# Palletizing cell for 200 L drums

**Who needs it and why**
- Small and mid-size fillers of oils, resins and coatings still roll full drums onto pallets by hand. It is slow, and it injures backs and feet.
- They need a fenced robot cell that takes closed drums from the filling line and sets them on pallets.

**Work to handle**
- Steel drums to GB/T 325: 574 mm over the chimes, 900 mm high, up to 300 kg. Neighbouring drums may differ by 15 mm in height.
- Pallets 1,300 × 1,300 × 150 mm, four drums in one layer, no overhang. Pallet transport rated at 2,000 kg a pallet.
- 250 drums an hour at peak.

**Site**
- Drums arrive on rollers 400 mm above the floor at one end. Full pallets leave by forklift at the other.
- Forklifts bring empty pallets from a long side and set them down up to 35 mm off their place.
- Floor space 9.0 × 4.7 m, with the service door open. Headroom 3.4 m.
- No unit brought to its place may weigh over 1,000 kg.
- Indoors, 5 to 40 °C, dust and some spilt oil, no explosive atmosphere.
- Supply: 380 V three-phase, 50 Hz, at most 7 kW; air at 6 bar.

**Safety**
- Loss of power or air must never drop a drum.
- Guards at least 1.4 m high. Anyone who enters stops the machine; drums and pallets pass without stopping it.

**Upkeep**
- The plant's own fitter maintains it with hand tools. Wearing parts are standard catalogue items.

**Business**
- 20 cells a year, built to order.
- Price about EUR 95,000 installed; build cost under EUR 55,000.

# The design

## What 250 drums an hour means

Four drums fill a pallet, so each pallet has 3,600 × 4 / 250 = 57.6 s. Drums and pallets run along the floor strip, so the drums have to cross from one line to the other. I put both lines side by side, 1,660 mm apart, with rollers and pallet tops both at 400 mm. The robot then only lifts, crosses and lowers.

| Option | Result at the brief's limits |
|---|---|
| Gantry, one drum a trip | Four trips take 52 s of motion at 0.61 m/s across and 0.215 m/s up and down, and 8 s of gripping: too slow, and it needs a third axis |
| Articulated arm, two drums | Must carry 600 kg plus grippers; an arm of that class would take too much of the build cost |
| Gantry, two drums a trip | Two trips take 26 s of motion and 4 s of gripping, with two axes: chosen |

The remaining 28 s cover ramps, creeping at 0.1 m/s near both ends of the travel, settling and waiting for the pallet's index of 2,495 mm, which takes 17 s at 0.148 m/s. The far row is loaded first, so no drum passes over standing ones.

## Holding a drum that must not fall

A clamp round the body needs 2,943 N / 0.15 = 20 kN of total pressure on thin sheet, and lets go without air. I hook three jaws under the top chime instead, each with 981 N.

An 80 mm cylinder pulls a three-armed spider down. Its links straighten and pass centre by 4 mm. The jaw pivots lie on a 280 mm radius, inside the hooks' contact, so the drum's weight shuts them further. The cylinder gives 4,712 mm² × 0.6 N/mm² = 2.8 kN.

The hook stops 1.5 mm from the wall and reaches 4.5 mm under the chime. Three nylon pads centre the drum with 1 mm of play each. It can still move 2 mm away from one jaw, so 2.5 mm remains on a drum of nominal size; what tolerances and wear take from it must be worked out before release. Each link is two forks on a threaded stud, which sets that gap. The grippers are turned so that the jaws stand in the spaces between neighbouring drums.

Each gripper hangs on three sprung studs with 20 mm of float, which takes the 15 mm difference in height.

## Lifting 785 kg

Two drums and an estimated 185 kg of lift frame and grippers weigh 7.7 kN. An air cylinder would need a 128 mm bore before any margin, and would leave the load on trapped air. I use two 16B chain loops on one shaft.

- Torque: 7.7 kN × 0.0651 m = 501 N m; the drive is rated at 605 N m.
- Brake: 20 N m on the motor × 45 = 900 N m at the shaft.
- Proof load of 125 %: 9.17 kN × 0.0651 m = 597 N m. The rating leaves too little over that for an estimated mass; the drive's short-time peak, 14 kN × 0.0651 m = 911 N m, covers it.

The chains stand 1,330 mm apart, so a single drum on one side only shifts load between them. Four 40 mm rods each run in two ball bushings, 211 mm apart. Braking the bridge at 1.4 m/s² with the load raised puts 785 × 1.4 = 1.1 kN at most 1.12 m below their middle: 1,230 N m / (4 × 0.211 m) + 1,100 N / 8 = 1.6 kN on a lower bushing.

The stroke is 400 mm. The drum's foot then passes about 300 mm over the tallest sensor bracket.

## Crossing without skew

The moving mass is about 1,155 kg, with the bridge estimated at 370 kg. The 1.1 kW drive gives 1.6 kN, so 1.4 m/s² before friction. One chain on one side would let the bridge twist on rails 1,740 mm apart. A cross shaft therefore drives a 12B chain at each end.

Each 100 × 250 × 6 beam spans 3,706 mm. The left one carries about 6 kN, since the lift drive sits there, and sags about 1 mm.

The right rail is pressed to a milled shoulder. The left rail finds its place by the bridge and is tightened last. Rail seats, saddles and bushing decks are milled after welding, because welding pulls them out of line.

## The two floor lines

**Drums.** Thirty-three driven rollers at 146 mm pitch slip under a stopped drum. Eight drums at a rolling resistance of 0.05 need 1.18 kN × 0.03 m = 35 N m of the 100 N m available. Two forked gates rise between the rollers. One holds the queue; the other stops the second drum at the grippers' 610 mm pitch.

**Pallets.** Three chains slide on polyethylene strips. One full pallet needs 2,000 × 9.81 × 0.25 = 4.9 kN, the chains and an empty pallet 0.3 kN more; the drive gives 450 N m / 0.073 m = 6.2 kN. At the tail, flared side guides and a backstop lean out by 40 mm. A pallet set too far forward needs no guide, since a photo-eye stops it at the loading place.

## Guards that let drums through

A mesh fence 1.6 m high closes the sides. Light curtains watch the infeed, exit, rear opening and open front. Sensors mute the first three for drums, pallets or the forklift. A stop removes motor torque, sets the brakes and vents the air. The jaws stay past centre.

## Twenty a year: no tooling

The cost aim rules out castings and dies. Nearly everything that we make is sawn or laser-cut, and most of what moves or wears comes from catalogues.

| Pieces | Material | Process and what it asks |
|---|---|---|
| Posts, beams, trestles, fence | S235 | sawn hollow section, welded; threads or rivet nuts in the walls |
| Bridge webs, saddles, decks | S235 | laser-cut, welded, seats milled |
| Hood sheets, bands | DC01, 2 mm | laser-cut, some folded; deburr before coating |
| Channels, drum guides | S235, 3 mm | laser-cut, folded |
| Shafts | C45 | ground bar, keyways milled |
| Jaws | 42CrMo4 | laser-cut, reamed, hooks hardened |
| Pads; wear strips; windows | PA6; HDPE; PC | turned; sawn profile; routed |

The hood's side walls, side bands and skirts are located by round holes at one place, and have slots 10 mm long along the beams. These give an M6 screw ±2 mm, which laser-cut sheet against drilled beams needs over 3.5 m.

## Cables and hoses

The cabinet hangs on two arms from the front left post. Leads for the bridge run along the left beam and through an energy chain fixed at mid-travel, so each end of travel takes 1,050 mm of it. Floor leads run in a lidded duct under both conveyors. Coiled lines follow the lift.

## Assembly and service

1. Stand the front frame, bolt the beams to it and the rear frame to them, level and anchor.
2. Fit the rails, lower the bench-built bridge onto its blocks, then fit the travel chains.
3. Hang the grippers and slide in the conveyors one by one; joined, they would pass 1,000 kg.
4. Fit hood, cabinet, cables and fence.

Jack screws tension the travel, lift and pallet chains. The top decks unscrew to free the lift shaft.

## Check against the brief

| Target | Verdict |
|---|---|
| 250 drums/h | To be tested; 30 s of motion and gripping in 57.6 s, before ramps and creep |
| 300 kg drums | Met by the drives; proof load to be tested |
| 2,000 kg pallet | Met with one full pallet moving at a time, 5.2 of 6.2 kN; friction to be tested, and above 0.29 the drive must grow |
| 15 mm height difference | Met, 20 mm |
| No overhang | Met, the drums' hoops end 54 mm inside the edge |
| Line height 400 mm | Met |
| Pallet 35 mm off | Met, 40 mm |
| 9.0 × 4.7 m | Met: 7.77 × 4.09 m, about 8.2 × 4.25 m with the door open |
| Headroom 3.4 m | Met in use, 3.01 m with the lift raised; room for the hoist that lowers the bridge in is to be checked on site |
| Units under 1,000 kg | Heaviest, the pallet conveyor, estimated at 735 kg; to be weighed |
| Dust, oil, 5 to 40 °C | Sealed bearings, coated steel; to be tested |
| 7 kW; 6 bar | Met: lift and travel move in turn, so at most 3.85 kW of motors run at once, about 4.8 kW drawn at 80 % efficiency; with 0.24 kW at 24 V and 0.13 kW for the brakes, 5.2 kW; cylinders sized at 6 bar |
| No dropped drum | Met by brake and toggle; to be proved by cutting power and air |
| Guards 1.4 m | Met: panels reach 1,575 mm, the light curtains in the fence 1,490 mm; the front's curtain ends at 1,300 mm, and the window rail and window close the front from 1,030 mm up |
| Entry stops the cell, loads pass | Stopping times and muting to be tested |
| Hand tools, standard spares | Hand tools met, with screws no larger than M16; standard spares missed in part: jaws, pads, wear strips and float springs are our own parts. The pivot pins are hardened catalogue pins, and the return skids catalogue polyethylene flat bars, sawn to length and drilled. Before release, the float springs must become catalogue springs, and the wear strips a catalogue chain guide for 16B chain; its section, a chain track altered to seat it, and a fixing that lets it grow about 40 mm between 5 and 40 °C have to be worked out. The buyer must say whether jaws and pads, which have no catalogue equal, may come from us |
| Price | Not costed; two axes, no tooling and catalogue drives serve it. Whether the build cost stays under EUR 55,000 and the price near EUR 95,000 has to be calculated before release |

Still open:
- At peak, a forklift must bring an empty pallet every 58 s and another trip must clear a full one. There is no pallet dispenser. The chains stand still for at most 41 s of that, so the buyer must say whether the trucks can keep up; if not, a dispenser is needed.
- The lift idlers rely on the inverter's downward torque being capped at a quarter of rated. That setting is locked by the inverter's password, and a spare inverter gets both before it is fitted. Without the cap, the chains could pull with the drive's 14 kN peak: the idler axles must be calculated for that, and strengthened if they fail.

The model doesn't have the catalogue chain guide or springs yet: it still has our own springs, and our own wear strips on unaltered chain tracks.

design.py (build123d, millimetres) builds the pieces and their assembly, and ends with product, the parts list, where each made piece names the folder of its shop programs. Part 1 of 6:

FILE: design.py
"""Fenced gantry palletizer for 200 L drums: it lifts pairs off a roller line and sets them four to a pallet.

x runs with the conveyors, y from the window end to the gearmotor end, z up. The gantry's centre line is x = 0.
"""

import math
from collections import defaultdict
from contextlib import contextmanager

from build123d import *


X, Y, Z = Vector(1, 0, 0), Vector(0, 1, 0), Vector(0, 0, 1)
SIDES = (-1, 1)

# ---------------------------------------------------------------- standard sizes
# Thread: pitch, clearance hole (ISO 273), spanner size, hexagon head height, nut height, cap head diameter, key size
PITCH = {5: 0.8, 6: 1, 8: 1.25, 10: 1.5, 12: 1.75, 14: 2, 16: 2, 18: 1}
CLEAR = {5: 5.5, 6: 6.6, 8: 9, 10: 11, 12: 13.5, 14: 15.5, 16: 17.5}
FLATS = {6: 10, 8: 13, 10: 16, 12: 18, 14: 21, 16: 24, 18: 24}
HEX_HEAD = {6: 4, 8: 5.3, 10: 6.4, 12: 7.5, 14: 8.8, 16: 10}
NUT = {6: 5.2, 8: 6.8, 10: 8.4, 12: 10.8, 14: 12.8, 16: 14.8}
CAP_HEAD = {6: 10, 8: 13, 10: 16, 12: 18, 16: 24}
HEX_KEY = {6: 5, 8: 6, 10: 8, 12: 10, 16: 14}
SINK = 2.24  # head of an ISO 10642 screw, in diameters
RELIEF, TAP_DEPTH = {12: (9.5, 3), 16: (13, 4)}, 32  # by thread: diameter and width; of blind M16 holes
WASHER, SMALL_WASHER, WIDE_WASHER = (17, 40, 6), (13, 30, 6), (6.4, 18, 1.6)  # DIN 7349 M16 and M12, which bridge a bore; ISO 7093 M6, for plastic and as packing
PACKING = WIDE_WASHER[2]  # room at each end of a weldment that goes between welded faces; wide washers fill it, as many as it takes
HEAD_WAY = 20  # a screw's head passes through a tube's near wall, so that it clamps only the far one
KEY = {25: (8, 7, 4), 40: (12, 8, 5), 50: (14, 9, 5.5)}  # DIN 6885 by shaft: width, height, depth in the shaft
KEY_LENGTH = {25: (25,), 40: (36, 70), 50: (40, 100)}  # under a sprocket, in a gearbox
CHAIN = {"08B": (12.7, 8.5, 7.75, 11.8, 15), "12B": (19.05, 12.1, 11.7, 16.1, 20), "16B": (25.4, 15.9, 17, 21, 32)}  # ISO 606: pitch, roller, inner width, plate height, width
ATTACHMENT = {"12B": (38.1, 13.5, 2, 6), "16B": (50.8, 15.9, 2.5, 6)}  # ISO 606 K2: holes across, platform height, plate, screw
RIVET_D, RIVET_L, RIVET_NECK = 9, 12, 4  # M6 flush-head rivet nut, for walls under 6: hole, length as set, length without thread
WASHER_M12, WASHER_M14 = (13, 24, 2.5), (15, 28, 2.5)  # ISO 7089, over slots
SLOT_L, COARSE_M6 = 10, 7  # a long sheet's M6 slots, which the button heads cover; ISO 273 coarse hole
SLIP = 0.03  # bought bores over their shaft
LEAD_IN = 0.5
FACING = 3  # milled off the seats of guides after welding
SHEET, FOLD, PLATE, WEB_T = 2, 3, 12, 15  # covers, folded channels, welded plates, plates that flange bearings screw to


def pitch_radius(chain, teeth):
    return CHAIN[chain][0] / 2 / math.sin(math.pi / teeth)


# ---------------------------------------------------------------- the work
DRUM_H, DRUM_R, CHIME_R, CHIME_IN, CHIME_H, HOOP_R, HEAD_SINK = 900, 281, 287, 280, 14, 291, 20  # GB/T 325 tight-head drum
PALLET, PALLET_H, DRUM_PITCH = 1300, 150, 610
DRUM_KG, PALLET_KG = 300, 2000  # rated loads
LEVEL = 400  # tops of the rollers and of the pallets
DRUM_TOP = LEVEL + DRUM_H
DRUM_LINE, PALLET_LINE, EXIT_X = 1300, 2960, 2495
QUEUE_X, QUEUE_RUN = (-3730, -3080), 540

# ---------------------------------------------------------------- frame
HALF, LENGTH, TOP = 920, 3970, 2610
POST_W, POST_D, POST_TOP = 160, 100, 2500
POST_X, TWIN_X, LEFT = HALF - POST_W / 2, -HALF - POST_W / 2, -HALF - POST_W  # the left posts are doubled
OPENING = 2 * (HALF - POST_W)
POST_WALL = 6
CURTAIN_FIELD, FRONT_CURTAIN_Z = 1200, 700  # a light curtain behind the posts guards the open front from 100 up
CURTAIN_HOLES = CURTAIN_FIELD + 60
FOOT_T, FOOT_D, ANCHOR_Y, ANCHOR_X, LEVELLER_Y = 15, 220, 180, 45, 135
FRAME_TOP, CROSS_H = 2030, 200
SILL_Z, SILL_H = 1090, 120
WINDOW_Z = (SILL_Z + SILL_H / 2, FRAME_TOP - CROSS_H)
WINDOW_Y, WINDOW_T, GLAZING, WINDOW_SCREWS = 40, 5, (40, 10), (-690, -230, 230, 690)
BEAM_W, BEAM_H, BEAM_WALL = 100, 250, 6
BEAM_X, BEAM_Z = HALF - BEAM_W / 2, FRAME_TOP - BEAM_H
JOINT_W, JOINT_H, JOINT_PAD_T = 200, 330, 20
JOINT_BOLTS = [(-155, -40), (-155, -190), (-130, -295), (-35, -295)]  # from the frame's top outer corner
JOINT_DOWELS, DOWEL = [(-155, -115), (-82, -295)], (12, 30)
BEAM_L = LENGTH - 2 * (POST_D + JOINT_PAD_T + PLATE)

# ---------------------------------------------------------------- travel
TRAVEL = (-100, 2000)
RAIL_W, RAIL_H, RAIL_PITCH, RAIL_SCREWS = 34, 29, 80, 34  # size 35 profile rail
BLOCK_W, BLOCK_L, BLOCK_H, BLOCK_HOLES, BLOCK_Y = 70, 112, 55, 50, 180
RAIL_Y = DRUM_LINE + sum(TRAVEL) / 2
RAIL_L = RAIL_PITCH * (RAIL_SCREWS - 1) + 40
RAIL_HOLES = [RAIL_PITCH * (k - (RAIL_SCREWS - 1) / 2) for k in range(RAIL_SCREWS)]
PAD_W, PAD_T = 50, 15
SADDLE_LAND = (30, 5)  # left beside the web when the blocks' seat is milled: width, height
RAIL_Z = FRAME_TOP + PAD_T
SADDLE_L, SADDLE_T, SADDLE_OUT, SADDLE_Z = 520, 20, 912, RAIL_Z + BLOCK_H
BUFFER_D, BUFFER_L, BUFFER_UP = 50, 40, 60
STAND, STAND_W, STAND_H, STAND_HOLES, BUFFER_TAP = 80, 32, 86, (30, 62), 15
STAND_Y = (TRAVEL[1] - TRAVEL[0] + SADDLE_L) / 2 + BUFFER_L  # from the rail's middle
PILLOW_L, PILLOW_W, PILLOW_H, PILLOW_HOLES, PILLOW_FOOT, RISER_T = 184, 54, 49.2, 137, 18, 40  # UCP208
TRAVEL_D, TRAVEL_Y, TRAVEL_Z = 40, 3775, FRAME_TOP + RISER_T + PILLOW_H
TRAVEL_TEETH, TRAVEL_LINKS, TRAVEL_CHAIN_X = 20, 185, 745
TRAVEL_R = pitch_radius("12B", TRAVEL_TEETH)
IDLER_Y = TRAVEL_Y - TRAVEL_LINKS * CHAIN["12B"][0]
AXLE_D, JOURNAL_D, RACE_D, RACE_W, AXLE_THREAD, TAKE_UP = 40, 20, 30, 18, 24, 40
LUG, LUG_T, LUG_GAP = 40, 15, 55  # jack screw lugs
JACK_SCREW, TAIL_SCREW = 90, 120
HUB = {25: (45, 30), 40: (70, 40), 50: (80, 45)}  # sprocket hubs by bore: diameter, length
INSERT = {40: (54, 49), 50: (64, 52)}  # UC208, UC210 inner rings: diameter, width
INSERT_BACK = 19
FLANGE_L, FLANGE_HOLES, FLANGE_T, FLANGE_H, FLANGE_MID, FLANGE_BOSS = 143, 111, 16, 40, 22, 112  # UCF210

# Right-angle gearmotors: bore, case length, height and width, motor diameter and length, motor's offset from the shaft
GEARMOTOR = {"travel": (40, 200, 220, 160, 176, 300, 70), "lift": (50, 240, 250, 190, 200, 400, 70), "pallet": (50, 230, 240, 190, 176, 340, 55)}
BOSS_D, BOSS_L, BOSS_PCD, SLEEVE_D, SLEEVE_WEB, SLEEVE_END, CAP_L = 130, 30, 105, 70, 10, 30, 8
ARM_T, ARM_REACH, ARM_W, ARM_GAP = 10, 170, 64, 8
ARM_PIN, ARM_PIN_TAP, ARM_SLEEVE, ARM_BUSH = 20, 26, (26, ARM_T + 2 * ARM_GAP), (40, 20)  # the torque arm leans on a pin through a rubber bush: diameters and lengths
DRIVE_KEY_AT = 100  # from the gearbox's face

# ---------------------------------------------------------------- bridge and lift
LIFT, FLOAT = 400, 20  # up from a 900 drum; down from it, which the grippers take up on their springs
WEB_X = 780  # inner face
BRIDGE_Y, BRIDGE_W, BRIDGE_H = 250, 100, 300
HEAD_Z = DRUM_TOP + 330  # underside of the lift plate
HEAD_L, HEAD_W, RIB_H, RIB_ROOT = 1120, 460, 120, 40
RIB_TOP = HEAD_Z + PLATE + RIB_H
DECK_Z, DECK_W = RIB_TOP + LIFT + BUFFER_L, 120
BRIDGE_Z = DECK_Z + PLATE
ROD_D, ROD_X, ROD_Y, SPIGOT_D, SPIGOT_L = 40, 515, 150, 25, 10
BUSHING_D, BUSHING_L, BUSHING_FLANGE, BUSHING_T, BUSHING_PCD = 60, 151, 96, 13, 78  # LMF40LUU
DECK_PAD, DECK_PAD_Y, DECK_SCREWS = (DECK_W, 40, PLATE), 225, 40
TOP_DECK_Z = BRIDGE_Z + BRIDGE_H + PLATE  # each rod runs in a second bushing up here, and the two take the load's swing as a couple
COLLAR_Z = TOP_DECK_Z + PLATE + BUSHING_T + FLOAT
ROD_SEAT = (50, 1)  # spot faces on the lift plate: diameter, depth
ROD_Z = HEAD_Z + PLATE - ROD_SEAT[1]
ROD_L = COLLAR_Z - ROD_Z
COLLAR_D, COLLAR_H = 60, 25
LIFT_D, LIFT_Z, LIFT_TEETH, LIFT_LINKS, LIFT_CHAIN_X = 50, 2410, 16, 24, 665
HORN_FACE = 6
LIFT_STRAND = HORN_FACE + ATTACHMENT["16B"][1]
LIFT_Y = LIFT_STRAND + pitch_radius("16B", LIFT_TEETH)  # the shaft lies off the middle, so that the horns hang on it
LIFT_IDLER_Z = LIFT_Z - LIFT_LINKS * CHAIN["16B"][0]
HORN_Z = LIFT_IDLER_Z + 4.5 * CHAIN["16B"][0]
TONGUE_W, TONGUE_Z = 120, 1705
HORN_X, HORN_H, HORN_BOLTS, HORN_SET = (-55, 37), 190, 75, 10  # from the chain; each horn slides by HORN_SET to level the lift and share its load
HORN_Y, RIB_Y = HORN_FACE - WEB_T / 2, HORN_FACE - 1.5 * WEB_T
HORN_JACK, RIB_END = (-40, 15), 590  # the jack screw's place from the chain, and its reach; where the rib turns up
GUSSET, GUSSET_Y = 90, 85
TOW_W, TOW_L, TOW_T, TOW_OUT = 120, 200, 6, 130
CLAMPS_X, CLAMPS_Y = (-690, -430, -170, 90), 10

# ---------------------------------------------------------------- grippers, from the drum's axis and top
STROKE, PAST_CENTRE, HOOK_PLAY = 80, 4, 2  # the hooks pass under the chime with play, and take it as the lift rises
HOOK_GAP = 1.5  # to the drum's wall: the widest GB/T 325 drum, 564.4 across, stays free
GRIPPER_TURN = {"left": 45, "right": 15}  # puts the jaws into the gaps between neighbouring drums
DISC_R, DISC_Z = 295, 25
DISC_TOP = DISC_Z + PLATE
PUCK_R, PUCK_D, PUCK_NOSE, PUCK_DROP, PUCK_TAP, PUCK_SET = 264, 50, 30, 15, 28, 6  # slid out by PUCK_SET for ISO 15750 drums
JAW_T, JAW_W, PIVOT_R, PIVOT_Z, LINK_L, LINK_W, CHEEK_T, CHEEK_GAP = 15, 36, 280, 80, 110, 25, 8, 0.5
FORK_NOSE, FORK_SLOT, FORK_L, LINK_STUD = 14, 20, 38, 60  # from the pin. A link is two forks on an M12 stud; four turns shorter, it fits ISO 15750 drums
PIN_D, PIN_PLAY, PIN_HEAD, BUSH_D, CLIP = 12, 0.04, (18, 3), 14, (10, 20, 1.2)  # DIN 6799 10: groove, outside, thickness
PIN_GRIP = JAW_T + 2 * (CHEEK_GAP + CHEEK_T)
PIN_END_PLAY = 1.5  # before the clip, for lugs as welded and forks as rolled
CYLINDER_W, CYLINDER_L, CYLINDER_HOLES, CYLINDER_BORE, PISTON_ROD, ROD_OUT = 96, 134, 72, 80, 20, 9  # ISO 21287, bore 80
SPIDER_T = 20
SPIDER_Z = DISC_TOP + CYLINDER_L + ROD_OUT + SPIDER_T / 2
LEVER_Z = SPIDER_Z + PAST_CENTRE
LINK_TILT = math.degrees(math.asin(PAST_CENTRE / LINK_L))
SPIDER_R = PIVOT_R - LINK_L * math.cos(math.radians(LINK_TILT))
STUD_R, STUD_D, STUD_STOP_D, STUD_GUIDE_D, STUD_BUSH_D, STUD_THREAD, STUD_TAP = 200, 35, 25, 20, 23, 24, 26
STUD_BOSS_D, STUD_BOSS_H, STUD_BUSH_L = 40, 15, 25
STUD_PLAY = 0.3  # three studs slide together, and let the gripper lie on a chime that is 6 out of level
SPRING_WIRE, SPRING_D, SPRING_L, SPRING_FREE, SPRING_COILS = 3, 33, 80, 100, 7
STUD_L = HEAD_Z - DRUM_TOP - DISC_TOP  # to the lift plate

# ---------------------------------------------------------------- drum conveyor
ROLLER_D, ROLLER_TEETH, ROLLER_LINKS, ROLLER_AXLE = 60, 15, 11.5, 20
ROLLER_PITCH = ROLLER_LINKS * CHAIN["08B"][0]
SECTIONS, SECTION_ROLLERS, LINE_END = 3, 11, 680
SECTION_L = SECTION_ROLLERS * ROLLER_PITCH
ROLLER_Z = LEVEL - ROLLER_D / 2
LINE_W, CHANNEL_Z, CHANNEL_H, CHANNEL_FLANGE = 760, 170, 250, 45
CHANNEL_TOP, FLANGE_Y = CHANNEL_Z + CHANNEL_H, LINE_W / 2 + 27
LOOP_Y = (332, 358)  # the two rows of chain loops
GUIDE_GAP, GUIDE_SHIFT, GUIDE_SCREWS = 580, 90, (-480, 0, 480)
FLARE_L, FLARE_ANGLE = 170, 10  # the first guides open by 30 a side
CHIME_GUIDE_Z = LEVEL + 4  # guides and stop reach down to the drum's lower chime, its widest part near the rollers
STOP_W, STOP_H, STOP_PLATE = 60, 40, (8, 400, 55)
STOP_X = DRUM_PITCH / 2 + CHIME_R + 0.5 + STOP_PLATE[0] + STOP_W / 2
TRESTLE_W, TRESTLE_H, TRESTLE_WALL, TRESTLE_L, TRESTLE_SCREWS = 120, 60, 8, 850, 30
# Two gates rise between the rollers: the escapement holds the queue, the spacer stops the second drum at the grippers' pitch
GATE_BACK = {"escapement": 2 * ROLLER_PITCH, "spacer": 5 * ROLLER_PITCH}  # from a channel's end
GATE_X, GATE_STROKE = {"escapement": LINE_END - SECTION_L - GATE_BACK["escapement"], "spacer": LINE_END - GATE_BACK["spacer"]}, 50
GATE_BODY, GATE_TABLE, GATE_HOLES = (64, 148, 94), (60, 146, 16), 50
BLADE, BLADE_HEEL, BLADE_SCREW, NOTCH, NOTCH_Z = (60, 100, 8, 440), 20, 30, 332, 48
NOTCH_REACH = math.sqrt(CHIME_R**2 - (NOTCH / 2) ** 2)  # from a stopped drum's axis to the blade
GATE_TABLE_Z = GATE_BODY[2] + 12 + GATE_STROKE
FEED_D, FEED_H, FEED_FEET, FEED_Y, STOOL_T, STOOL_W = 150, 100, (55, 60), 200, 8, 300
FEED_X = LINE_END + ROLLER_PITCH / 2
FEED_FACE = LOOP_Y[0] - 35
STOOL_H, STOOL_Y, STOOL_X = ROLLER_Z - FEED_H - CHANNEL_Z, LINE_W / 2 - 5 - STOOL_W / 2, (LINE_END - TRESTLE_W - FEED_X, 95)
STOOL_SCREWS = [(a * TRESTLE_SCREWS, STOOL_Y + b * 95) for a in SIDES for b in SIDES]  # on a trestle
GUARD_X, GUARD_Y = 75, 20  # the chain guard's screws
FOOT_LUG, FOOT_LUG_T, FOOT_LUG_OUT, FOOT_EAR = (130, 70), 15, 35, 60

# ---------------------------------------------------------------- pallet conveyor
# Three places, one index apart: empty at the tail, loading, exit. A forklift fills the tail through the rear opening; a dispenser is a machine of its own
PALLET_D, PALLET_TEETH, PALLET_LINKS, PALLET_CHAINS = 50, 18, 243, (-480, 0, 480)
PALLET_R = pitch_radius("16B", PALLET_TEETH)
CHAIN_TOP = LEVEL - PALLET_H
PALLET_Z = CHAIN_TOP - CHAIN["16B"][3] / 2 - PALLET_R
HEAD_X = 3080
TAIL_X = HEAD_X - PALLET_LINKS * CHAIN["16B"][0]
BED_X = (HEAD_X + TAIL_X) / 2
BED_HALF, BED_W, BED_H, BED_Z = PALLET / 2 + 5, 60, 150, 90
BED_L, TRACK_L = HEAD_X - TAIL_X - 480, HEAD_X - TAIL_X - 200
STRIP_W, STRIP_T, STRIP_LIP, STRIP_RIB, TRACK, TIE = 60, 10, 8, (15, 2), 50, (100, 50)
STRIP_Z = CHAIN_TOP - CHAIN["16B"][3] - STRIP_T
STRIP_SCREWS = [k - TRACK_L / 2 for k in (40, 140)]  # at the tail only, so that the plastic can grow
TIES_X = [1100 * (k - 2.5) for k in range(6)]
BED_FEET_X = [1740 * (k - 1.5) for k in range(4)]
RETURN_BAR, SKID, SKID_SCREWS = (50, 1080, 10), (40, 1040, 6), 100  # under the returning chains
PALLET_STOP, PALLET_STOP_X, PALLET_STOP_Z = (40, 60, 40), EXIT_X + PALLET / 2 + 0.5, CHAIN_TOP - 6
TAIL_SET = (10, 65)  # the tail shaft's take-up, inward and outward: more than a pair of links
TAIL_LUG, TAIL_LUG_X = (FLANGE_T + FLANGE_H) / 2, 85  # its jack screws bear on the bearings' bosses
GUARD_Z, GUARD_R, GUARD_NOSE, GUARD_SLOT = BED_Z + BED_H, 82, 55, (40, 46)  # covers of the sprockets: underside, nose's radius and centre, slots' width and end
GUARD_HALF = BED_HALF - PACKING
GUARD_EAR, GUARD_EAR_SCREWS, GUARD_REST = (74, 8), (88, 42), 30  # from the shaft
GUARD_BACK, GUARD_RESTS = HEAD_X - BED_X - TIES_X[-1], (-240, 240)  # they rest on the last ties
FUNNEL_T, BACKSTOP_T, FUNNEL_W, FUNNEL_X, FUNNEL = 8, 6, 150, 540, [(0, 0), (0, 40), (-40, 150)]  # it catches an empty pallet that is 40 off, by its corner blocks
CHEEK_R, CHEEK_L = 115, 390
KERB, KERB_Z = (60, 6), 215
KERB_TOP = KERB_Z + KERB[0]
APRON_X, APRON_Y, APRON_CUT, APRON_T = (2450, 3250), (2080, 3790), 200, 6
APRON_ANCHORS = [(50, y, 0) for y in (50, APRON_Y[1] - APRON_Y[0] - 50)]
BED_EYES = [x - BED_X for x in (0, PALLET / 2, EXIT_X, -EXIT_X)]  # slow down, stop at the loading place, exit taken, tail filled
FIELD_BOX_X, BED_EARTH_X = -1500 - BED_X, -1250 - BED_X

# ---------------------------------------------------------------- shafts and axles
AXLE_REACH = {"travel": HALF - BEAM_W - PLATE - TRAVEL_CHAIN_X, "lift": WEB_X - LIFT_CHAIN_X}
GEARBOX_FACE = {name: face + ARM_GAP + ARM_T for name, face in (("travel", HALF), ("lift", WEB_X + WEB_T), ("pallet", BED_HALF + WEB_T))}
# Shafts, along z from the machine's middle, the gearbox at +z: diameter, start, sprockets (a sign tells which way the hub points)
SHAFTS = {"travel": (TRAVEL_D, -BEAM_X - 35, [(s * TRAVEL_CHAIN_X, s) for s in SIDES]), "lift": (LIFT_D, -WEB_X - 5, [(s * LIFT_CHAIN_X, s) for s in SIDES]),
          "pallet": (PALLET_D, -BED_HALF - 5, [(y, 1) for y in PALLET_CHAINS]), "tail": (PALLET_D, -BED_HALF - 5, [(y, 1) for y in PALLET_CHAINS])}

# ---------------------------------------------------------------- hood
CHAMFER_Y, CHAMFER_Z, BRIM = 130, 100, 250
BAND_Z, BAND_H, SKIRT_Z = 1955, 130, 1620
BAND_ROWS = (BAND_Z - 35, BAND_Z + 35)
PANEL_L = (LENGTH - 2 * POST_D) / 2  # skirts and trays come in two lengths, with the seam in the middle
PANEL_Y = [LENGTH / 2 + s * PANEL_L / 2 for s in SIDES]
PANEL_SCREWS, TRAY_SCREWS = (-800, 0, 800), (-600, 0, 600)
BAND_SCREWS = [y + k for y in PANEL_Y for k in PANEL_SCREWS]
BAND_FIXED_Y = BAND_SCREWS[3]  # round holes here locate a side band; its others are slots
WALL_SCREWS = (2290, 2420)
POST_SCREW_X, STRAP_SCREWS, COVER_SCREW_Z = 50, (BAND_Z, 2110), 2420
STRAP_X, STRAP_W, STRAP_H, STRAP_T = 770, 140, 250, 10
END_BAND_SCREWS = (-600, 0, 600)
RIM = (40, 3)
TRAY_Z, TRAY_H, TRAY_LIP = 1870, 150, 100
CHAIN_ANCHOR_Y, CHAIN_END_HOLES, CHAIN_END_X = RAIL_Y, 70, -70  # the energy chain's fixed end, at mid-travel
CHAIN_BEND_AT = 170  # from its moving end, so that some straight chain is left at both buffers
TROUGH_X, TROUGH_Y, TROUGH_Z, TROUGH_CHAMFER, TROUGH_LID = -1482, (280, 1950), 2200, 300, 470
TROUGH_BOLTS, TROUGH_BOLT_Z = (700, 1600, 1900), 2235
HOUSING_L, HOUSING_H, HOUSING_Y, HOUSING_D, HOUSING_VALVE = 420, 220, 20, 100, -190
HOUSING_Z = sum(WALL_SCREWS) / 2
GROMMET_D, SMALL_GROMMET_D, LANE = 120, 60, 20  # the large ones take 4 x 4 cables
WALL_WAY, RIGHT_WAY, FRONT_WAY = (420, 2350), (3530, 2290), (-1212, TROUGH_Y[0], 2330)

# ---------------------------------------------------------------- cabinet and devices
CABINET_W, CABINET_H, CABINET_D, DOOR_T, CABINET_OFF = 600, 1200, 372, 20, 10
CABINET_FRONT = -CABINET_OFF - CABINET_D
CABINET_Y, CABINET_Z = TROUGH_Y[0] + CABINET_W / 2, TROUGH_Z - CABINET_H / 2
CABINET_ARMS, CABINET_BOLTS, CABINET_ARM, CABINET_WAY_X = (SILL_Z, 1580), 150, 60, -1330
BACKPLATE, BACKPLATE_OFF, BACKPLATE_SCREWS = (500, 1100), 40, (220, 520)
CABINET_HINGE, CABINET_HINGES, CABINET_SWING, CABINET_LOCKS = Vector(-DOOR_T / 2, -CABINET_W / 2 - 10), (-450, 450), 100, (245, 350)  # from the door's middle
EARTH_STUD, DOOR_STUD = (-220, SHEET - CABINET_W / 2, -500), (SHEET - DOOR_T, -200, -330)
INVERTER, INVERTER_HOLES, INVERTERS_Y, INVERTER_Z = (90, 200, 150), 112, (-180, -60, 60, 180), 300
DIN_RAILS, DIN_L, DIN_SCREWS = (0, -300), 460, 215
DIN_MODULES = {"Circuit breaker": (72, 90, 75), "Control breaker": (36, 90, 75), "Power supply": (60, 125, 120), "Brake contactor": (45, 80, 85),
               "Line contactor": (45, 85, 95), "Controller": (160, 100, 75), "Safety relay": (68, 100, 115), "Terminal block": (170, 60, 50)}
EYE_UP, EYE_BACK, EYE_NOSE = 50, 25, 20
FIELD_BOX, FIELD_HOLES = (170, 50, 24), 75
UNIT_HOLES = 40
EARTH_LUG, EARTH_WASHER = (24, 6, 1), 0.7  # reach, barrel, tongue; the serrated washer under it
WEB_EARTH_Z, CHEEK_EARTH = 110, 330  # straps bridge the torque arms' rubber: over the saddles, and back from the head shaft
RESISTOR_AT = (-1400, 1050)
ISLAND_AT, BRIDGE_BOX_AT = (0, 130), (-600, 2380)
HOSE_DROPS, REED_DROP = ((215, 145), (205, 165)), (235, 130)  # through the lift plate, between two arms of a spider
# From 610 mm/s the bridge reaches creep speed, 100 mm/s, in 150 mm with the circuit's delay; from creep it stops in 8
OVERTRAVEL, SLOW_DOWN = 15, 200  # the end switches trip so far before the buffers, the slow-down switches so far before these
SWITCHES_Y = sorted(DRUM_LINE + LIFT_Y + y for y in (0, *[end + s * (TONGUE_W / 2 - OVERTRAVEL - back) for end, s in zip(TRAVEL, SIDES) for back in (0, SLOW_DOWN)]))
SWITCH_X, BEAM_BOX_Y = -(WEB_X + WEB_T + 4 + EYE_BACK + EYE_NOSE), 900
DECK_SWITCHES = ((0, -71), (40, -72))  # on the top deck, under the deck
DEVICES_X = {"Touch panel": -520, "Stop button": -250, "Main switch": -30, "Dump valve": 320, "Air service unit": 590}  # on the rear window rail, outside the guards
FAN, FAN_DEPTH, FAN_HOLES, GRILLE_Z = 170, 50, 150, 430
DUCT_X, DUCT_Y, DUCT_W, DUCT_H, DUCT_WALL, DUCT_EAR = -1340, (330, 3760), 150, 50, 1.5, 100  # on the floor, under both conveyors
DUCT_WAYS = {"gates": 1050, "drum line": 1880, "pallet line": 2150, "rear opening": 3690}
DUCT_ANCHORS = [(-DUCT_EAR, y, 0) for y in (450, 2000, 3740)]
RISER_W, RISER_H, RISER_SCREWS = 100, 930, 65  # from the duct up to the cabinet
BUS_WAY_Z = CABINET_Z - CABINET_H / 2 - 90

# ---------------------------------------------------------------- fence
FENCE_H, FENCE_POST, END_POST, BAY = 1600, 60, 40, 1050
FENCE_FOOT, FENCE_HEEL, FENCE_FOOT_T, FENCE_ANCHORS = (170, 90), 34, 15, (65, 110)
FENCE_RAIL, FENCE_RAILS_Z, STILE_T = 30, (150, 855, 1560), 5
STILE_SCREWS = [FENCE_RAILS_Z[1] + s * 405 for s in SIDES]
STILE_H = FENCE_RAILS_Z[2] - FENCE_RAILS_Z[0] + FENCE_RAIL
MESH_PITCH, MESH_WIRE = 40, 4
FENCE_LEFT, FENCE_RIGHT, FENCE_FRONT, FENCE_BACK, INFEED_GATE, EXIT_GATE, SIDE_START = -4245, 970, 60, 3860, (840, 1760), (1890, 3930), 130
DOOR_GAP, DOOR_SWITCH_Z, DOOR_SWING = 17, STILE_SCREWS[1] + FIELD_HOLES, 110  # the short panel by the infeed is the service door
HINGE_D, HINGE_H, HINGE_PIN, HINGE_OUT, HINGE_OFF, HINGES_Z = 18, 50, 12, 25, 10, (300, 1410)  # its axis lies outside the fence's line and off the post
DOOR_STOP, DOOR_STOP_T, HANDLE_L, HANDLE_OUT, HANDLE_BACK = (60, 120), 8, 120, 50, 130  # the stop meets the middle rail between these radii
FENCE_END = FENCE_LEFT + 3 * BAY - (FENCE_POST - END_POST) / 2
SHORT = INFEED_GATE[0] - FENCE_FRONT - FENCE_POST - 2 * DOOR_GAP
REAR_GATE = (FENCE_LEFT + FENCE_POST + SHORT, -1690)  # the opening for empty pallets
SPANS = {"Bay": BAY - FENCE_POST, "Short": SHORT, "Wide": EXIT_GATE[0] - SIDE_START - (FENCE_POST + END_POST) / 2,
         "Narrow": FENCE_END - REAR_GATE[1] - (FENCE_POST + END_POST) / 2, "Rear": OPENING - 2 * PACKING}
REAR_RAILS_Z, REAR_SCREWS = (150, 1000), 300  # a fixed panel shuts the gantry's rear end, under the operator's panel
REAR_Z, REAR_H = sum(REAR_RAILS_Z) / 2, REAR_RAILS_Z[1] - REAR_RAILS_Z[0] + FENCE_RAIL
# Light curtains in the fence's openings, from 290 up. The exit's stands between the loading place and the exit place, 1070 from the gantry's load
CURTAIN_Z, EXIT_CURTAIN_X, EXIT_CURTAIN_Y = 890, 1720, (EXIT_GATE[0] + 65, EXIT_GATE[1] - 65)
MUTING_Z, MUTING_SCREWS, MUTING_AT, MUTING_W, SAFETY_BOX_Z = 800, 20, (70, 220), 70, 525  # the sensors see a drum between its hoops
TRUCK_ANGLE, TRUCK_AT, CURTAIN_OUT = 30, 120, 32
POSTS = {"Fence post": FENCE_POST, "Gate post": FENCE_POST, "Fence end post": END_POST, "Curtain post": END_POST}


# ================================================================ features, used inside a BuildPart
def block(xs, ys, zs, mode=Mode.ADD):
    """A box between limits."""
    with Locations((min(xs), min(ys), min(zs))):
        Box(*(abs(b - a) for a, b in (xs, ys, zs)), align=Align.MIN, mode=mode)


def rounds(d, starts, way, length, mode=Mode.ADD):
    """A cylinder from each start along way."""
    with Locations(*[Plane(start, z_dir=way) for start in starts]):
        Cylinder(d / 2, length, align=(Align.CENTER, Align.CENTER, Align.MIN), mode=mode)


def holes(d, starts, way, depth):
    rounds(d, starts, way, depth, Mode.SUBTRACT)


def countersinks(d, starts, way):
    """For ISO 10642 heads, 90 degrees."""
    with Locations(*[Plane(start, z_dir=way) for start in starts]):
        Cone(SINK * d / 2 + 0.1, d / 2, (SINK - 1) * d / 2 + 0.1, align=(Align.CENTER, Align.CENTER, Align.MIN), mode=Mode.SUBTRACT)


def lead_ins(d, starts, way):
    """A chamfer at the mouth of a fitted bore."""
    with Locations(*[Plane(start, z_dir=way) for start in starts]):
        Cone(d / 2 + LEAD_IN, d / 2, LEAD_IN, align=(Align.CENTER, Align.CENTER, Align.MIN), mode=Mode.SUBTRACT)


def hexagon(flats, z0, z1, mode=Mode.ADD):
    with BuildSketch(Plane.XY.offset(z0)) as sketch:
        RegularPolygon(flats / 2, 6, major_radius=False)
    extrude(sketch.sketch, amount=z1 - z0, mode=mode)


def hollow_section(plane, w, h, wall, length):
    """A length of cold-formed tube, centred on the plane."""
    with BuildSketch(plane) as sketch:
        RectangleRounded(w, h, 2 * wall)
        RectangleRounded(w - 2 * wall, h - 2 * wall, wall, mode=Mode.SUBTRACT)
    extrude(sketch.sketch, amount=length / 2, both=True)


def angle_section(plane, w, h, wall, length):
    """A length of angle with its heel on the plane's origin, centred on the plane."""
    with BuildSketch(plane) as sketch:
        Polygon((0, 0), (w, 0), (w, wall), (wall, wall), (wall, h), (0, h), align=None)
    extrude(sketch.sketch, amount=length / 2, both=True)


def folded(plane, path, t, length, radii=None):
    """Sheet folded along a path, its thickness to the left of it, centred on the plane. Inner radii are 1.5 t unless given."""
    path = [Vector(*p) for p in path]
    ways = [(b - a).normalized() for a, b in zip(path, path[1:])]
    lefts = [Z.cross(w) for w in ways]
    back = [p + (a + b) * (t / (1 + a.dot(b))) for p, a, b in zip(path, [lefts[0], *lefts], [*lefts, lefts[-1]])]
    with BuildSketch(plane) as sketch:
        Polygon(*path, *back[::-1], align=None)
        for k, r in enumerate(radii or [1.5 * t] * (len(path) - 2), 1):
            inner, outer = (back[k], path[k]) if ways[k - 1].cross(ways[k]).Z > 0 else (path[k], back[k])
            fillet(sketch.vertices().sort_by_distance(inner)[0], r)
            fillet(sketch.vertices().sort_by_distance(outer)[0], r + t)
    extrude(sketch.sketch, amount=length / 2, both=True)


def turned(profile, mode=Mode.ADD):
    """A profile of (radius, z) revolved about z."""
    with BuildSketch(Plane.XZ) as sketch:
        Polygon(*profile, align=None)
    revolve(sketch.sketch, Axis.Z, mode=mode)


def teeth(chain, count, z=0):
    """A sprocket's rim, with a roller's seat on +y."""
    pitch, roller, inner = CHAIN[chain][:3]
    r, seat = pitch_radius(chain, count), roller / 2 + 0.2
    with BuildSketch(Plane.XY.offset(z)) as sketch:
        Circle(r + 0.45 * roller)
        with PolarLocations(r, count, 90):
            Circle(seat, mode=Mode.SUBTRACT)
            Polygon((-0.55 * seat, -0.8 * seat), (roller, -pitch / 2 - 0.1 * roller), (roller, pitch / 2 + 0.1 * roller), (-0.55 * seat, 0.8 * seat), align=None, mode=Mode.SUBTRACT)
    extrude(sketch.sketch, amount=0.45 * inner, both=True)


def keyed_bore(d, z0, z1):
    """A bore along z with its DIN 6885 keyway on +y."""
    w, h, depth = KEY[d]
    holes(d + SLIP, [(0, 0, z0)], Z, z1 - z0)
    block((-w / 2 - 0.01, w / 2 + 0.01), (0, d / 2 - depth + h + 0.3), (z0, z1), Mode.SUBTRACT)


def keyway(d, z, length):
    """A closed DIN 6885 keyway on +y of a shaft along z."""
    w, h, depth = KEY[d]
    with BuildSketch(Plane((0, d / 2 - depth, z), x_dir=Z, z_dir=Y)) as sketch:
        SlotOverall(length, w)
    extrude(sketch.sketch, amount=h, mode=Mode.SUBTRACT)


def square(side, z=0):
    return [(a * side / 2, b * side / 2, z) for a in SIDES for b in SIDES]


def circle(r, count, start=0, z=0):
    return [(r * math.cos(a), r * math.sin(a), z) for k in range(count) for a in [math.radians(start + 360 * k / count)]]


def swung(angle, *points):
    """Points of a door, about its hinge, with the door open."""
    return [Vector(*p).rotate(Axis.Z, angle) for p in points]


def finned_motor(plane, d, length):
    """An IEC motor along the plane's normal: flange, finned stator, fan cowl over the brake, encoder cap, terminal box on its y."""
    way, start = plane.z_dir, plane.origin
    rounds(d, [start], way, 16)
    with BuildSketch(plane.offset(16)) as fins:
        Circle(d / 2 - 14)
        with PolarLocations(d / 2 - 11, 20):
            Rectangle(16, 5)
    extrude(fins.sketch, amount=0.55 * length - 16)
    with Locations(plane.offset(0.55 * length)):
        Cylinder(d / 2, 0.3 * length, align=(Align.CENTER, Align.CENTER, Align.MIN))
        with Locations((0, 0, 0.3 * length)):
            Cone(d / 2, d / 2 - 18, 0.05 * length, align=(Align.CENTER, Align.CENTER, Align.MIN))
            Cylinder(32, 0.15 * length, align=(Align.CENTER, Align.CENTER, Align.MIN))
    with Locations(plane.offset(0.3 * length)), Locations((0, d / 2, 0)):
        Box(80, 50, 90)


# ================================================================ frame
def make_post():
    """From z = 0 on its foot; the hood screws to its -y face and to its sides, a light curtain to its +y face."""
    with BuildPart() as part:
        hollow_section(Plane.XY.offset((POST_TOP - FOOT_T) / 2), POST_W, POST_D, POST_WALL, POST_TOP - FOOT_T)
        holes(6, [(s * POST_SCREW_X, -POST_D / 2, z - FOOT_T) for s in SIDES for z in (*STRAP_SCREWS, COVER_SCREW_Z)], Y, POST_WALL)
        holes(6, [(0, POST_D / 2, FRONT_CURTAIN_Z + s * CURTAIN_HOLES / 2 - FOOT_T) for s in SIDES], -Y, POST_WALL)
        for s in SIDES:
            holes(6, [(s * POST_W / 2, 0, z - FOOT_T) for z in (*WALL_SCREWS, REAR_Z - REAR_SCREWS, REAR_Z + REAR_SCREWS)], X * -s, POST_WALL)
    return part.part


def make_post_foot():
    """A screw levels it before it is grouted and anchored."""
    with BuildPart() as part:
        with BuildSketch():
            Rectangle(POST_W, FOOT_D, align=(Align.CENTER, Align.MIN))
            with Locations([(s * ANCHOR_X, ANCHOR_Y) for s in SIDES]):
                Circle(CLEAR[16] / 2, mode=Mode.SUBTRACT)
        extrude(amount=FOOT_T)
        holes(12, [(0, LEVELLER_Y, 0)], Z, FOOT_T)
    return part.part


def make_cross_beam():
    with BuildPart() as part:
        hollow_section(Plane.YZ, POST_D, CROSS_H, POST_WALL, OPENING)
        holes(6, [(x, -POST_D / 2, BAND_Z - FRAME_TOP + CROSS_H / 2) for x in END_BAND_SCREWS], Y, POST_WALL)
    return part.part


def make_window_rail():
    with BuildPart() as part:
        hollow_section(Plane.YZ, POST_D, SILL_H, POST_WALL, OPENING)
        holes(6, [(x + s * FIELD_HOLES, POST_D / 2, 0) for x in DEVICES_X.values() for s in SIDES], -Y, POST_WALL)
    return part.part


def make_glazing_bar():
    with BuildPart() as part:
        Box(OPENING, GLAZING[1], GLAZING[0])
        holes(6, [(x, -GLAZING[1] / 2, 0) for x in WINDOW_SCREWS], Y, GLAZING[1])
    return part.part


def joint_plate(t, bolt):
    """Origin at the frame's top outer corner."""
    with BuildPart() as part:
        with BuildSketch(Plane.XZ):
            Rectangle(JOINT_W, JOINT_H, align=Align.MAX)
            with Locations(JOINT_BOLTS):
                Circle(bolt / 2, mode=Mode.SUBTRACT)
            with Locations(JOINT_DOWELS):
                Circle(DOWEL[0] / 2, mode=Mode.SUBTRACT)
        extrude(amount=t / 2, both=True)
    return part.part


def make_joint_pad():
    return joint_plate(JOINT_PAD_T, 16)


def make_beam_end_plate():
    return joint_plate(PLATE, CLEAR[16])


def make_right_beam():
    """Origin under the middle of the beam."""
    with BuildPart() as part:
        hollow_section(Plane.XZ.shift_origin((0, 0, BEAM_H / 2)), BEAM_W, BEAM_H, BEAM_WALL, BEAM_L)
        holes(6, [(BEAM_W / 2, y - LENGTH / 2, z - BEAM_Z) for y in BAND_SCREWS for z in BAND_ROWS], -X, BEAM_WALL)
    return part.part


def make_left_beam():
    """It carries the cable tray outside and the travel switches underneath."""
    with BuildPart() as part:
        hollow_section(Plane.XZ.shift_origin((0, 0, BEAM_H / 2)), BEAM_W, BEAM_H, BEAM_WALL, BEAM_L)
        holes(6, [(-BEAM_W / 2, y + k - LENGTH / 2, BAND_Z - BEAM_Z) for y in PANEL_Y for k in TRAY_SCREWS], X, BEAM_WALL)
        holes(6, [(SWITCH_X + BEAM_X, y - LENGTH / 2, 0) for y in SWITCHES_Y], Z, BEAM_WALL)
        holes(6, [(0, BEAM_BOX_Y + s * FIELD_HOLES - LENGTH / 2, 0) for s in SIDES], Z, BEAM_WALL)
    return part.part


def make_cabinet_arm():
    """Origin at the post."""
    length = TROUGH_Y[0] + CABINET_W - POST_D
    with BuildPart() as part:
        hollow_section(Plane.XZ.offset(-length / 2), CABINET_ARM, CABINET_ARM, 8, length)
        holes(8, [(-CABINET_ARM / 2, CABINET_Y + s * CABINET_BOLTS - POST_D, 0) for s in SIDES], X, 8)
    return part.part


# ================================================================ travel
def rail_pad(shoulder):
    """Its seat is milled after welding."""
    half = STAND_Y + STAND
    with BuildPart() as part:
        Box(PAD_W, 2 * half, PAD_T, align=(Align.CENTER, Align.CENTER, Align.MIN))
        if shoulder:
            block((RAIL_W / 2, PAD_W / 2), (-half, half), (0, PAD_T + FACING))
        holes(8, [(0, y, 0) for y in RAIL_HOLES], Z, PAD_T)
        holes(12, [(0, s * (STAND_Y + k), 0) for s in SIDES for k in STAND_HOLES], Z, PAD_T)
    return part.part


def make_datum_pad():
    """The right rail is pressed to its shoulder."""
    return rail_pad(True)


def make_rail_pad():
    """The left rail finds its place by the bridge, and is tightened last."""
    return rail_pad(False)


def make_buffer_stand():
    """Solid: it takes 9 kN if both travel switches fail and the loaded bridge runs in at full speed."""
    with BuildPart() as part:
        block((-STAND_W / 2, STAND_W / 2), (0, STAND), (0, STAND_H))
        holes(CLEAR[12], [(0, y, 0) for y in STAND_HOLES], Z, STAND_H)
        holes(10, [(0, 0, BUFFER_UP)], Y, BUFFER_TAP)
    return part.part


def make_bearing_riser():
    with BuildPart() as part:
        Box(PILLOW_W + 6, PILLOW_L, RISER_T, align=(Align.CENTER, Align.CENTER, Align.MIN))
        holes(14, [(0, s * PILLOW_HOLES / 2, 0) for s in SIDES], Z, RISER_T)
    return part.part


def make_torque_lug():
    """Origin at its hole."""
    with BuildPart() as part:
        with BuildSketch(Plane.YZ):
            Circle(30)
            Rectangle(60, TRAVEL_Z - FRAME_TOP, align=(Align.CENTER, Align.MAX))
            Circle(ARM_PIN / 2 + 0.05, mode=Mode.SUBTRACT)
        extrude(amount=PLATE / 2, both=True)
    return part.part


def make_torque_pin():
    """Welded into its plate, whose face is z = 0."""
    end = ARM_SLEEVE[1] - 1
    with BuildPart() as part:
        rounds(ARM_PIN, [(0, 0, -PLATE)], Z, PLATE + end)
        chamfer(part.edges().filter_by(GeomType.CIRCLE), LEAD_IN)
        holes(12, [(0, 0, end)], -Z, ARM_PIN_TAP)
    return part.part


def make_idler_bracket():
    """Origin at the idler's axle, in the middle of its slot."""
    with BuildPart() as part:
        with BuildSketch(Plane.YZ):
            with Locations((15, -65)):
                RectangleRounded(150, 210, 10)
            SlotCenterToCenter(TAKE_UP, CLEAR[16], mode=Mode.SUBTRACT)
        extrude(amount=PLATE / 2, both=True)
    return part.part


def jack_lug(reach):
    """Origin at its thread, so far from the welded end."""
    with BuildPart() as part:
        block((-reach, LUG / 2), (-LUG / 2, LUG / 2), (0, LUG_T))
        holes(12, [(0, 0, 0)], Z, LUG_T)
    return part.part


def make_jack_lug():
    return jack_lug(LUG / 2)


def make_tail_lug():
    return jack_lug(TAIL_LUG)


def threaded_end(d, z, length):
    """A thread from a shoulder at z, with its relief."""
    root, width = RELIEF[d]
    return [(root / 2, z), (root / 2, z + width), (d / 2, z + width), (d / 2, z + length - 1.5), (d / 2 - 1.5, z + length), (0, z + length)]


def axle_profile(reach):
    """From the face that is clamped in the slot; reach is the distance to the chain. The nut clamps the inner race on the shoulder."""
    shoulder = reach - RACE_W / 2
    end, j = shoulder + RACE_W - 0.5, (JOURNAL_D - 0.02) / 2
    return [(0, 0), (AXLE_D / 2 - 1, 0), (AXLE_D / 2 - 0.5, 0.5), (AXLE_D / 2 - 0.5, shoulder - 6), (RACE_D / 2 - 1, shoulder), (j, shoulder), (j, end - 0.5), (j - 0.5, end),
            *threaded_end(16, end, AXLE_THREAD)]


def idler_axle(reach):
    with BuildPart() as part:
        turned(axle_profile(reach))
        holes(16, [(0, 0, 0)], Z, TAP_DEPTH)
    return part.part


def make_travel_axle():
    return idler_axle(AXLE_REACH["travel"])


def make_lift_axle():
    return idler_axle(AXLE_REACH["lift"])


def shaft_end(name):
    return GEARBOX_FACE[name] + BOSS_L + GEARMOTOR[name][3] - SLEEVE_END if name in GEARMOTOR else -SHAFTS[name][1]


def key_seats(name):
    """Middle and length of each keyway."""
    d, _, sprockets = SHAFTS[name]
    seats = [(z + s * (HUB[d][1] / 2 - 5), KEY_LENGTH[d][0]) for z, s in sprockets]
    return seats + ([(GEARBOX_FACE[name] + DRIVE_KEY_AT, KEY_LENGTH[d][1])] if name in GEARMOTOR else [])


def shaft(name):
    """Bright ground bar, h6 as sold."""
    d, start, _ = SHAFTS[name]
    with BuildPart() as part:
        rounds(d, [(0, 0, start)], Z, shaft_end(name) - start)
        chamfer(part.edges().filter_by(GeomType.CIRCLE), LEAD_IN)
        for z, length in key_seats(name):
            keyway(d, z, length)
        if name in GEARMOTOR:
            holes(16, [(0, 0, shaft_end(name))], -Z, TAP_DEPTH)
    return part.part


def make_travel_shaft():
    return shaft("travel")


def make_lift_shaft():
    return shaft("lift")


def make_head_shaft():
    return shaft("pallet")


def make_tail_shaft():
    return shaft("tail")

def make_torque_arm():
    """Under the gearbox's face at z = 0."""
    with BuildPart() as part:
        with BuildSketch():
            Circle(BOSS_D / 2 + 3)
            SlotCenterPoint((ARM_REACH / 2, 0), (ARM_REACH, 0), ARM_W)
            Circle(35, mode=Mode.SUBTRACT)
            with Locations((ARM_REACH, 0)):
                Circle(ARM_BUSH[0] / 2 - 0.25, mode=Mode.SUBTRACT)
        extrude(amount=-ARM_T)
        holes(CLEAR[8], circle(BOSS_PCD / 2, 4, 0, -ARM_T), Z, ARM_T)
        countersinks(8, circle(BOSS_PCD / 2, 4, 0, -ARM_T), Z)
    return part.part


def attachment_screws(chain, z=0):
    """Of a K2 link: x along the chain, y across it."""
    return [(a * CHAIN[chain][0] / 2, b * ATTACHMENT[chain][0] / 2, z) for a in SIDES for b in SIDES]


# ================================================================ bridge
def make_bridge_beam():
    """Origin under its middle; the near one carries the junction box and the cable clamps."""
    with BuildPart() as part:
        hollow_section(Plane.YZ.shift_origin((0, 0, BRIDGE_H / 2)), BRIDGE_W, BRIDGE_H, 4, 2 * WEB_X)
        holes(RIVET_D, [(x, CLAMPS_Y, BRIDGE_H) for x in CLAMPS_X], -Z, 4)
        holes(RIVET_D, [(BRIDGE_BOX_AT[0] + s * FIELD_HOLES, -BRIDGE_W / 2, BRIDGE_BOX_AT[1] - BRIDGE_Z) for s in SIDES], Y, 4)
    return part.part


def make_bridge_web():
    """Origin on the bridge's middle at the blocks' tops. The shaft lifts out of the notch with its bearings and gearmotor; the tongue carries the idler and trips the travel switches."""
    half, top, shaft_z, tongue = BRIDGE_Y + BRIDGE_W / 2 + 10, BRIDGE_Z + BRIDGE_H + 8 - SADDLE_Z, LIFT_Z - SADDLE_Z, TONGUE_Z - SADDLE_Z
    with BuildPart() as part:
        with BuildSketch(Plane.YZ) as sketch:
            Polygon((-half, top), (-half, 90), (-SADDLE_L / 2, 0), (LIFT_Y - TONGUE_W, -90), (LIFT_Y - TONGUE_W / 2, -200), (LIFT_Y - TONGUE_W / 2, tongue), (LIFT_Y + TONGUE_W / 2, tongue),
                    (LIFT_Y + TONGUE_W / 2, -200), (LIFT_Y + TONGUE_W, -90), (SADDLE_L / 2, 0), (half, 90), (half, top), align=None)
            fillet(sketch.vertices(), 8)
            SlotCenterPoint((LIFT_Y, top), (LIFT_Y, shaft_z), LIFT_D + 6, mode=Mode.SUBTRACT)
            with Locations((LIFT_Y, LIFT_IDLER_Z - SADDLE_Z)):
                SlotCenterToCenter(TAKE_UP, CLEAR[16], rotation=90, mode=Mode.SUBTRACT)
            with Locations((LIFT_Y, shaft_z)):
                with GridLocations(FLANGE_HOLES, FLANGE_HOLES, 2, 2):
                    Circle(7, mode=Mode.SUBTRACT)
                with Locations((-ARM_REACH, 0)):
                    Circle(ARM_PIN / 2 + 0.05, mode=Mode.SUBTRACT)
        extrude(amount=WEB_T / 2, both=True)
        holes(6, [(-WEB_T / 2, 0, WEB_EARTH_Z)], X, WEB_T)
    return part.part


def make_saddle():
    """Origin over the rail. Both saddles and both decks are milled from below in one setting, after welding."""
    root, ends = WEB_X + WEB_T - BEAM_X, (-SADDLE_L / 2, SADDLE_L / 2)
    with BuildPart() as part:
        block((root, SADDLE_OUT - BEAM_X), ends, (0, SADDLE_T))
        block((root, root + SADDLE_LAND[0]), ends, (-SADDLE_LAND[1], 0))
        holes(CLEAR[8], [(x, y + s * BLOCK_Y, 0) for x, y, _ in square(BLOCK_HOLES) for s in SIDES], Z, SADDLE_T)
    return part.part


def make_gusset():
    with BuildPart() as part:
        with BuildSketch(Plane.XZ):
            Polygon((12, 0), (GUSSET, 0), (GUSSET, 15), (15, GUSSET), (0, GUSSET), (0, 12), align=None)
        extrude(amount=PLATE / 2, both=True)
    return part.part


def bushing_deck(length, switch):
    with BuildPart() as part:
        Box(DECK_W, length, PLATE, align=(Align.CENTER, Align.CENTER, Align.MIN))
        holes(BUSHING_D + 1, [(0, s * ROD_Y, 0) for s in SIDES], Z, PLATE)
        holes(8, [(x, y + s * ROD_Y, 0) for x, y, _ in circle(BUSHING_PCD / 2, 4, 45) for s in SIDES], Z, PLATE)
        holes(6, [switch], Z, PLATE)
    return part.part


def make_deck():
    """It ties the two beams. Two ball bushings and a buffer sit on its milled underside."""
    with BuildPart() as part:
        add(bushing_deck(2 * BRIDGE_Y + 50, DECK_SWITCHES[1]))
        holes(10, [(0, RIB_Y, 0)], Z, PLATE)
    return part.part


def deck_screws(z):
    return [(a * DECK_SCREWS, b * DECK_PAD_Y, z) for a in SIDES for b in SIDES]


def make_top_deck():
    """It carries the upper bushings, is set by the rods, and comes off for the lift shaft."""
    with BuildPart() as part:
        add(bushing_deck(2 * DECK_PAD_Y + DECK_PAD[1], DECK_SWITCHES[0]))
        holes(CLEAR[8], deck_screws(0), Z, PLATE)
    return part.part


def make_deck_pad():
    """All four are milled level after welding."""
    with BuildPart() as part:
        Box(*DECK_PAD, align=(Align.CENTER, Align.CENTER, Align.MIN))
        holes(8, [(s * DECK_SCREWS, 0, 0) for s in SIDES], Z, PLATE)
    return part.part


def make_chain_arm():
    """Origin over the travel chain."""
    with BuildPart() as part:
        block((-30, WEB_X - TRAVEL_CHAIN_X), (-45, 45), (0, PLATE))
        holes(6, [(y, x, 0) for x, y, _ in attachment_screws("12B")], Z, PLATE)
    return part.part


def make_tow_arm():
    """It leads the energy chain; origin at its outer end."""
    with BuildPart() as part:
        with BuildSketch() as sketch:
            Rectangle(TOW_L, TOW_W, align=(Align.MIN, Align.CENTER))
            fillet(sketch.vertices(), 10)
            with Locations((TOW_OUT + CHAIN_END_X, 0)), Locations(square(CHAIN_END_HOLES)):
                Circle(3, mode=Mode.SUBTRACT)
        extrude(amount=TOW_T)
    return part.part


# ================================================================ lift
def stud_places():
    return [(x + s * DRUM_PITCH / 2, y, 0) for s, turn in zip(SIDES, GRIPPER_TURN.values()) for x, y, _ in circle(STUD_R, 3, turn + 60)]


def rod_places(z):
    return [(a * ROD_X, b * ROD_Y, z) for a in SIDES for b in SIDES]


def make_lift_plate():
    """The rods' seats are milled after welding."""
    with BuildPart() as part:
        with BuildSketch():
            RectangleRounded(HEAD_L, HEAD_W, 40)
            with Locations([(s * 170, 130) for s in SIDES] + [(s * 270, -130) for s in SIDES]):
                SlotOverall(150, 100, mode=Mode.SUBTRACT)
        extrude(amount=PLATE)
        holes(ROD_SEAT[0], rod_places(PLATE), -Z, ROD_SEAT[1])
        spigots = rod_places(PLATE - ROD_SEAT[1])
        holes(SPIGOT_D, spigots, -Z, PLATE)
        lead_ins(SPIGOT_D, spigots, -Z)
        holes(STUD_BUSH_D, stud_places(), Z, PLATE)
        holes(CLEAR[6], [(ISLAND_AT[0], ISLAND_AT[1] + s * UNIT_HOLES, 0) for s in SIDES], Z, PLATE)
    return part.part


def make_stud_boss():
    """It lengthens a stud's guide, and is reamed with the lift plate."""
    with BuildPart() as part:
        rounds(STUD_BOSS_D, [(0, 0, 0)], Z, STUD_BOSS_H)
        holes(STUD_BUSH_D, [(0, 0, 0)], Z, STUD_BOSS_H)
        lead_ins(STUD_BUSH_D, [(0, 0, STUD_BOSS_H)], -Z)
    return part.part


def make_lift_rib():
    """One plate from chain to chain, turned up at both ends, so that no weld lies across the load's way. Origin on the lift plate."""
    end, horn = LIFT_CHAIN_X + HORN_X[1], HORN_Z - HEAD_Z - PLATE
    top = horn + HORN_H / 2 + HORN_JACK[1]
    with BuildPart() as part:
        with BuildSketch(Plane.XZ) as sketch:
            Polygon(*mirrored([(HEAD_L / 2, 0), (end, RIB_H), (end, top), (RIB_END, top), (RIB_END, RIB_H)]), align=None)
            fillet([sketch.vertices().sort_by_distance((s * RIB_END, RIB_H))[0] for s in SIDES], RIB_ROOT)
            with Locations([(a * LIFT_CHAIN_X, horn + b * HORN_BOLTS) for a in SIDES for b in SIDES]):
                SlotCenterToCenter(HORN_SET, CLEAR[12], rotation=90, mode=Mode.SUBTRACT)
        extrude(amount=WEB_T / 2, both=True)
    return part.part


def make_lift_horn():
    """The chain's anchor: two K2 links screw to one face, the rib to the other. Origin between the links, over the chain."""
    pitch = CHAIN["16B"][0]
    with BuildPart() as part:
        with BuildSketch(Plane.XZ):
            with Locations((HORN_X[0], 0)):
                RectangleRounded(HORN_X[1] - HORN_X[0], HORN_H, 6, align=(Align.MIN, Align.CENTER))
            with Locations([(y, x + s * pitch) for x, y, _ in attachment_screws("16B") for s in SIDES]):
                Circle(3, mode=Mode.SUBTRACT)
            with Locations([(0, s * HORN_BOLTS) for s in SIDES]):
                Circle(6, mode=Mode.SUBTRACT)
        extrude(amount=WEB_T / 2, both=True)
    return part.part


def rod_end_profile():
    """One end of a guide rod, from its shoulder outward."""
    r, s = ROD_D / 2, (SPIGOT_D - 0.02) / 2
    return [(r, -1), (r - 1, 0), (s, 0), (s, SPIGOT_L - 0.5), (s - 0.5, SPIGOT_L)]


def make_guide_rod():
    """Linear shafting, induction hardened to 60 HRC and ground to h6 as sold."""
    with BuildPart() as part:
        turned([(0, -SPIGOT_L), *[(r, -z) for r, z in rod_end_profile()[::-1]], *[(r, ROD_L + z) for r, z in rod_end_profile()], (0, ROD_L + SPIGOT_L)])
        holes(16, [(0, 0, -SPIGOT_L)], Z, TAP_DEPTH)
        holes(16, [(0, 0, ROD_L + SPIGOT_L)], -Z, TAP_DEPTH)
    return part.part


def make_stop_collar():
    r = COLLAR_D / 2 - 0.5
    with BuildPart() as part:
        turned([(0, 0), (r - 1, 0), (r, 1), (r, COLLAR_H - 1), (r - 1, COLLAR_H), (0, COLLAR_H)])
        holes(CLEAR[16], [(0, 0, 0)], Z, COLLAR_H)
        holes(SPIGOT_D + 0.1, [(0, 0, 0)], Z, SPIGOT_L + 1)
    return part.part


# ================================================================ grippers; a jaw stands on +x
def make_gripper_disc():
    with BuildPart() as part:
        with BuildSketch():
            Circle(DISC_R)
            with PolarLocations(DISC_R, 3):
                RectangleRounded(110, JAW_T + 2 * CHEEK_GAP, 3, mode=Mode.SUBTRACT)
            with PolarLocations(190, 6, 30):
                SlotOverall(150, 110, mode=Mode.SUBTRACT)
            with PolarLocations(PUCK_R + PUCK_SET / 2, 3, 60):
                SlotCenterToCenter(PUCK_SET, CLEAR[10], mode=Mode.SUBTRACT)
        extrude(amount=PLATE)
        holes(CLEAR[10], square(CYLINDER_HOLES), Z, PLATE)
        holes(CLEAR[12], circle(STUD_R, 3, 60), Z, PLATE)
    return part.part


def make_jaw_lug():
    """Origin at the pivot."""
    foot = DISC_TOP - PIVOT_Z
    with BuildPart() as part:
        with BuildSketch(Plane.XZ):
            Polygon((-75, foot), (10, foot), (18, 0), (0, 0), (-12, 13), (-75, foot + 10), align=None)
            Circle(18)
            Circle(PIN_D / 2, mode=Mode.SUBTRACT)
        extrude(amount=CHEEK_T / 2, both=True)
        lead_ins(PIN_D, [(0, -CHEEK_T / 2, 0)], Y)
    return part.part
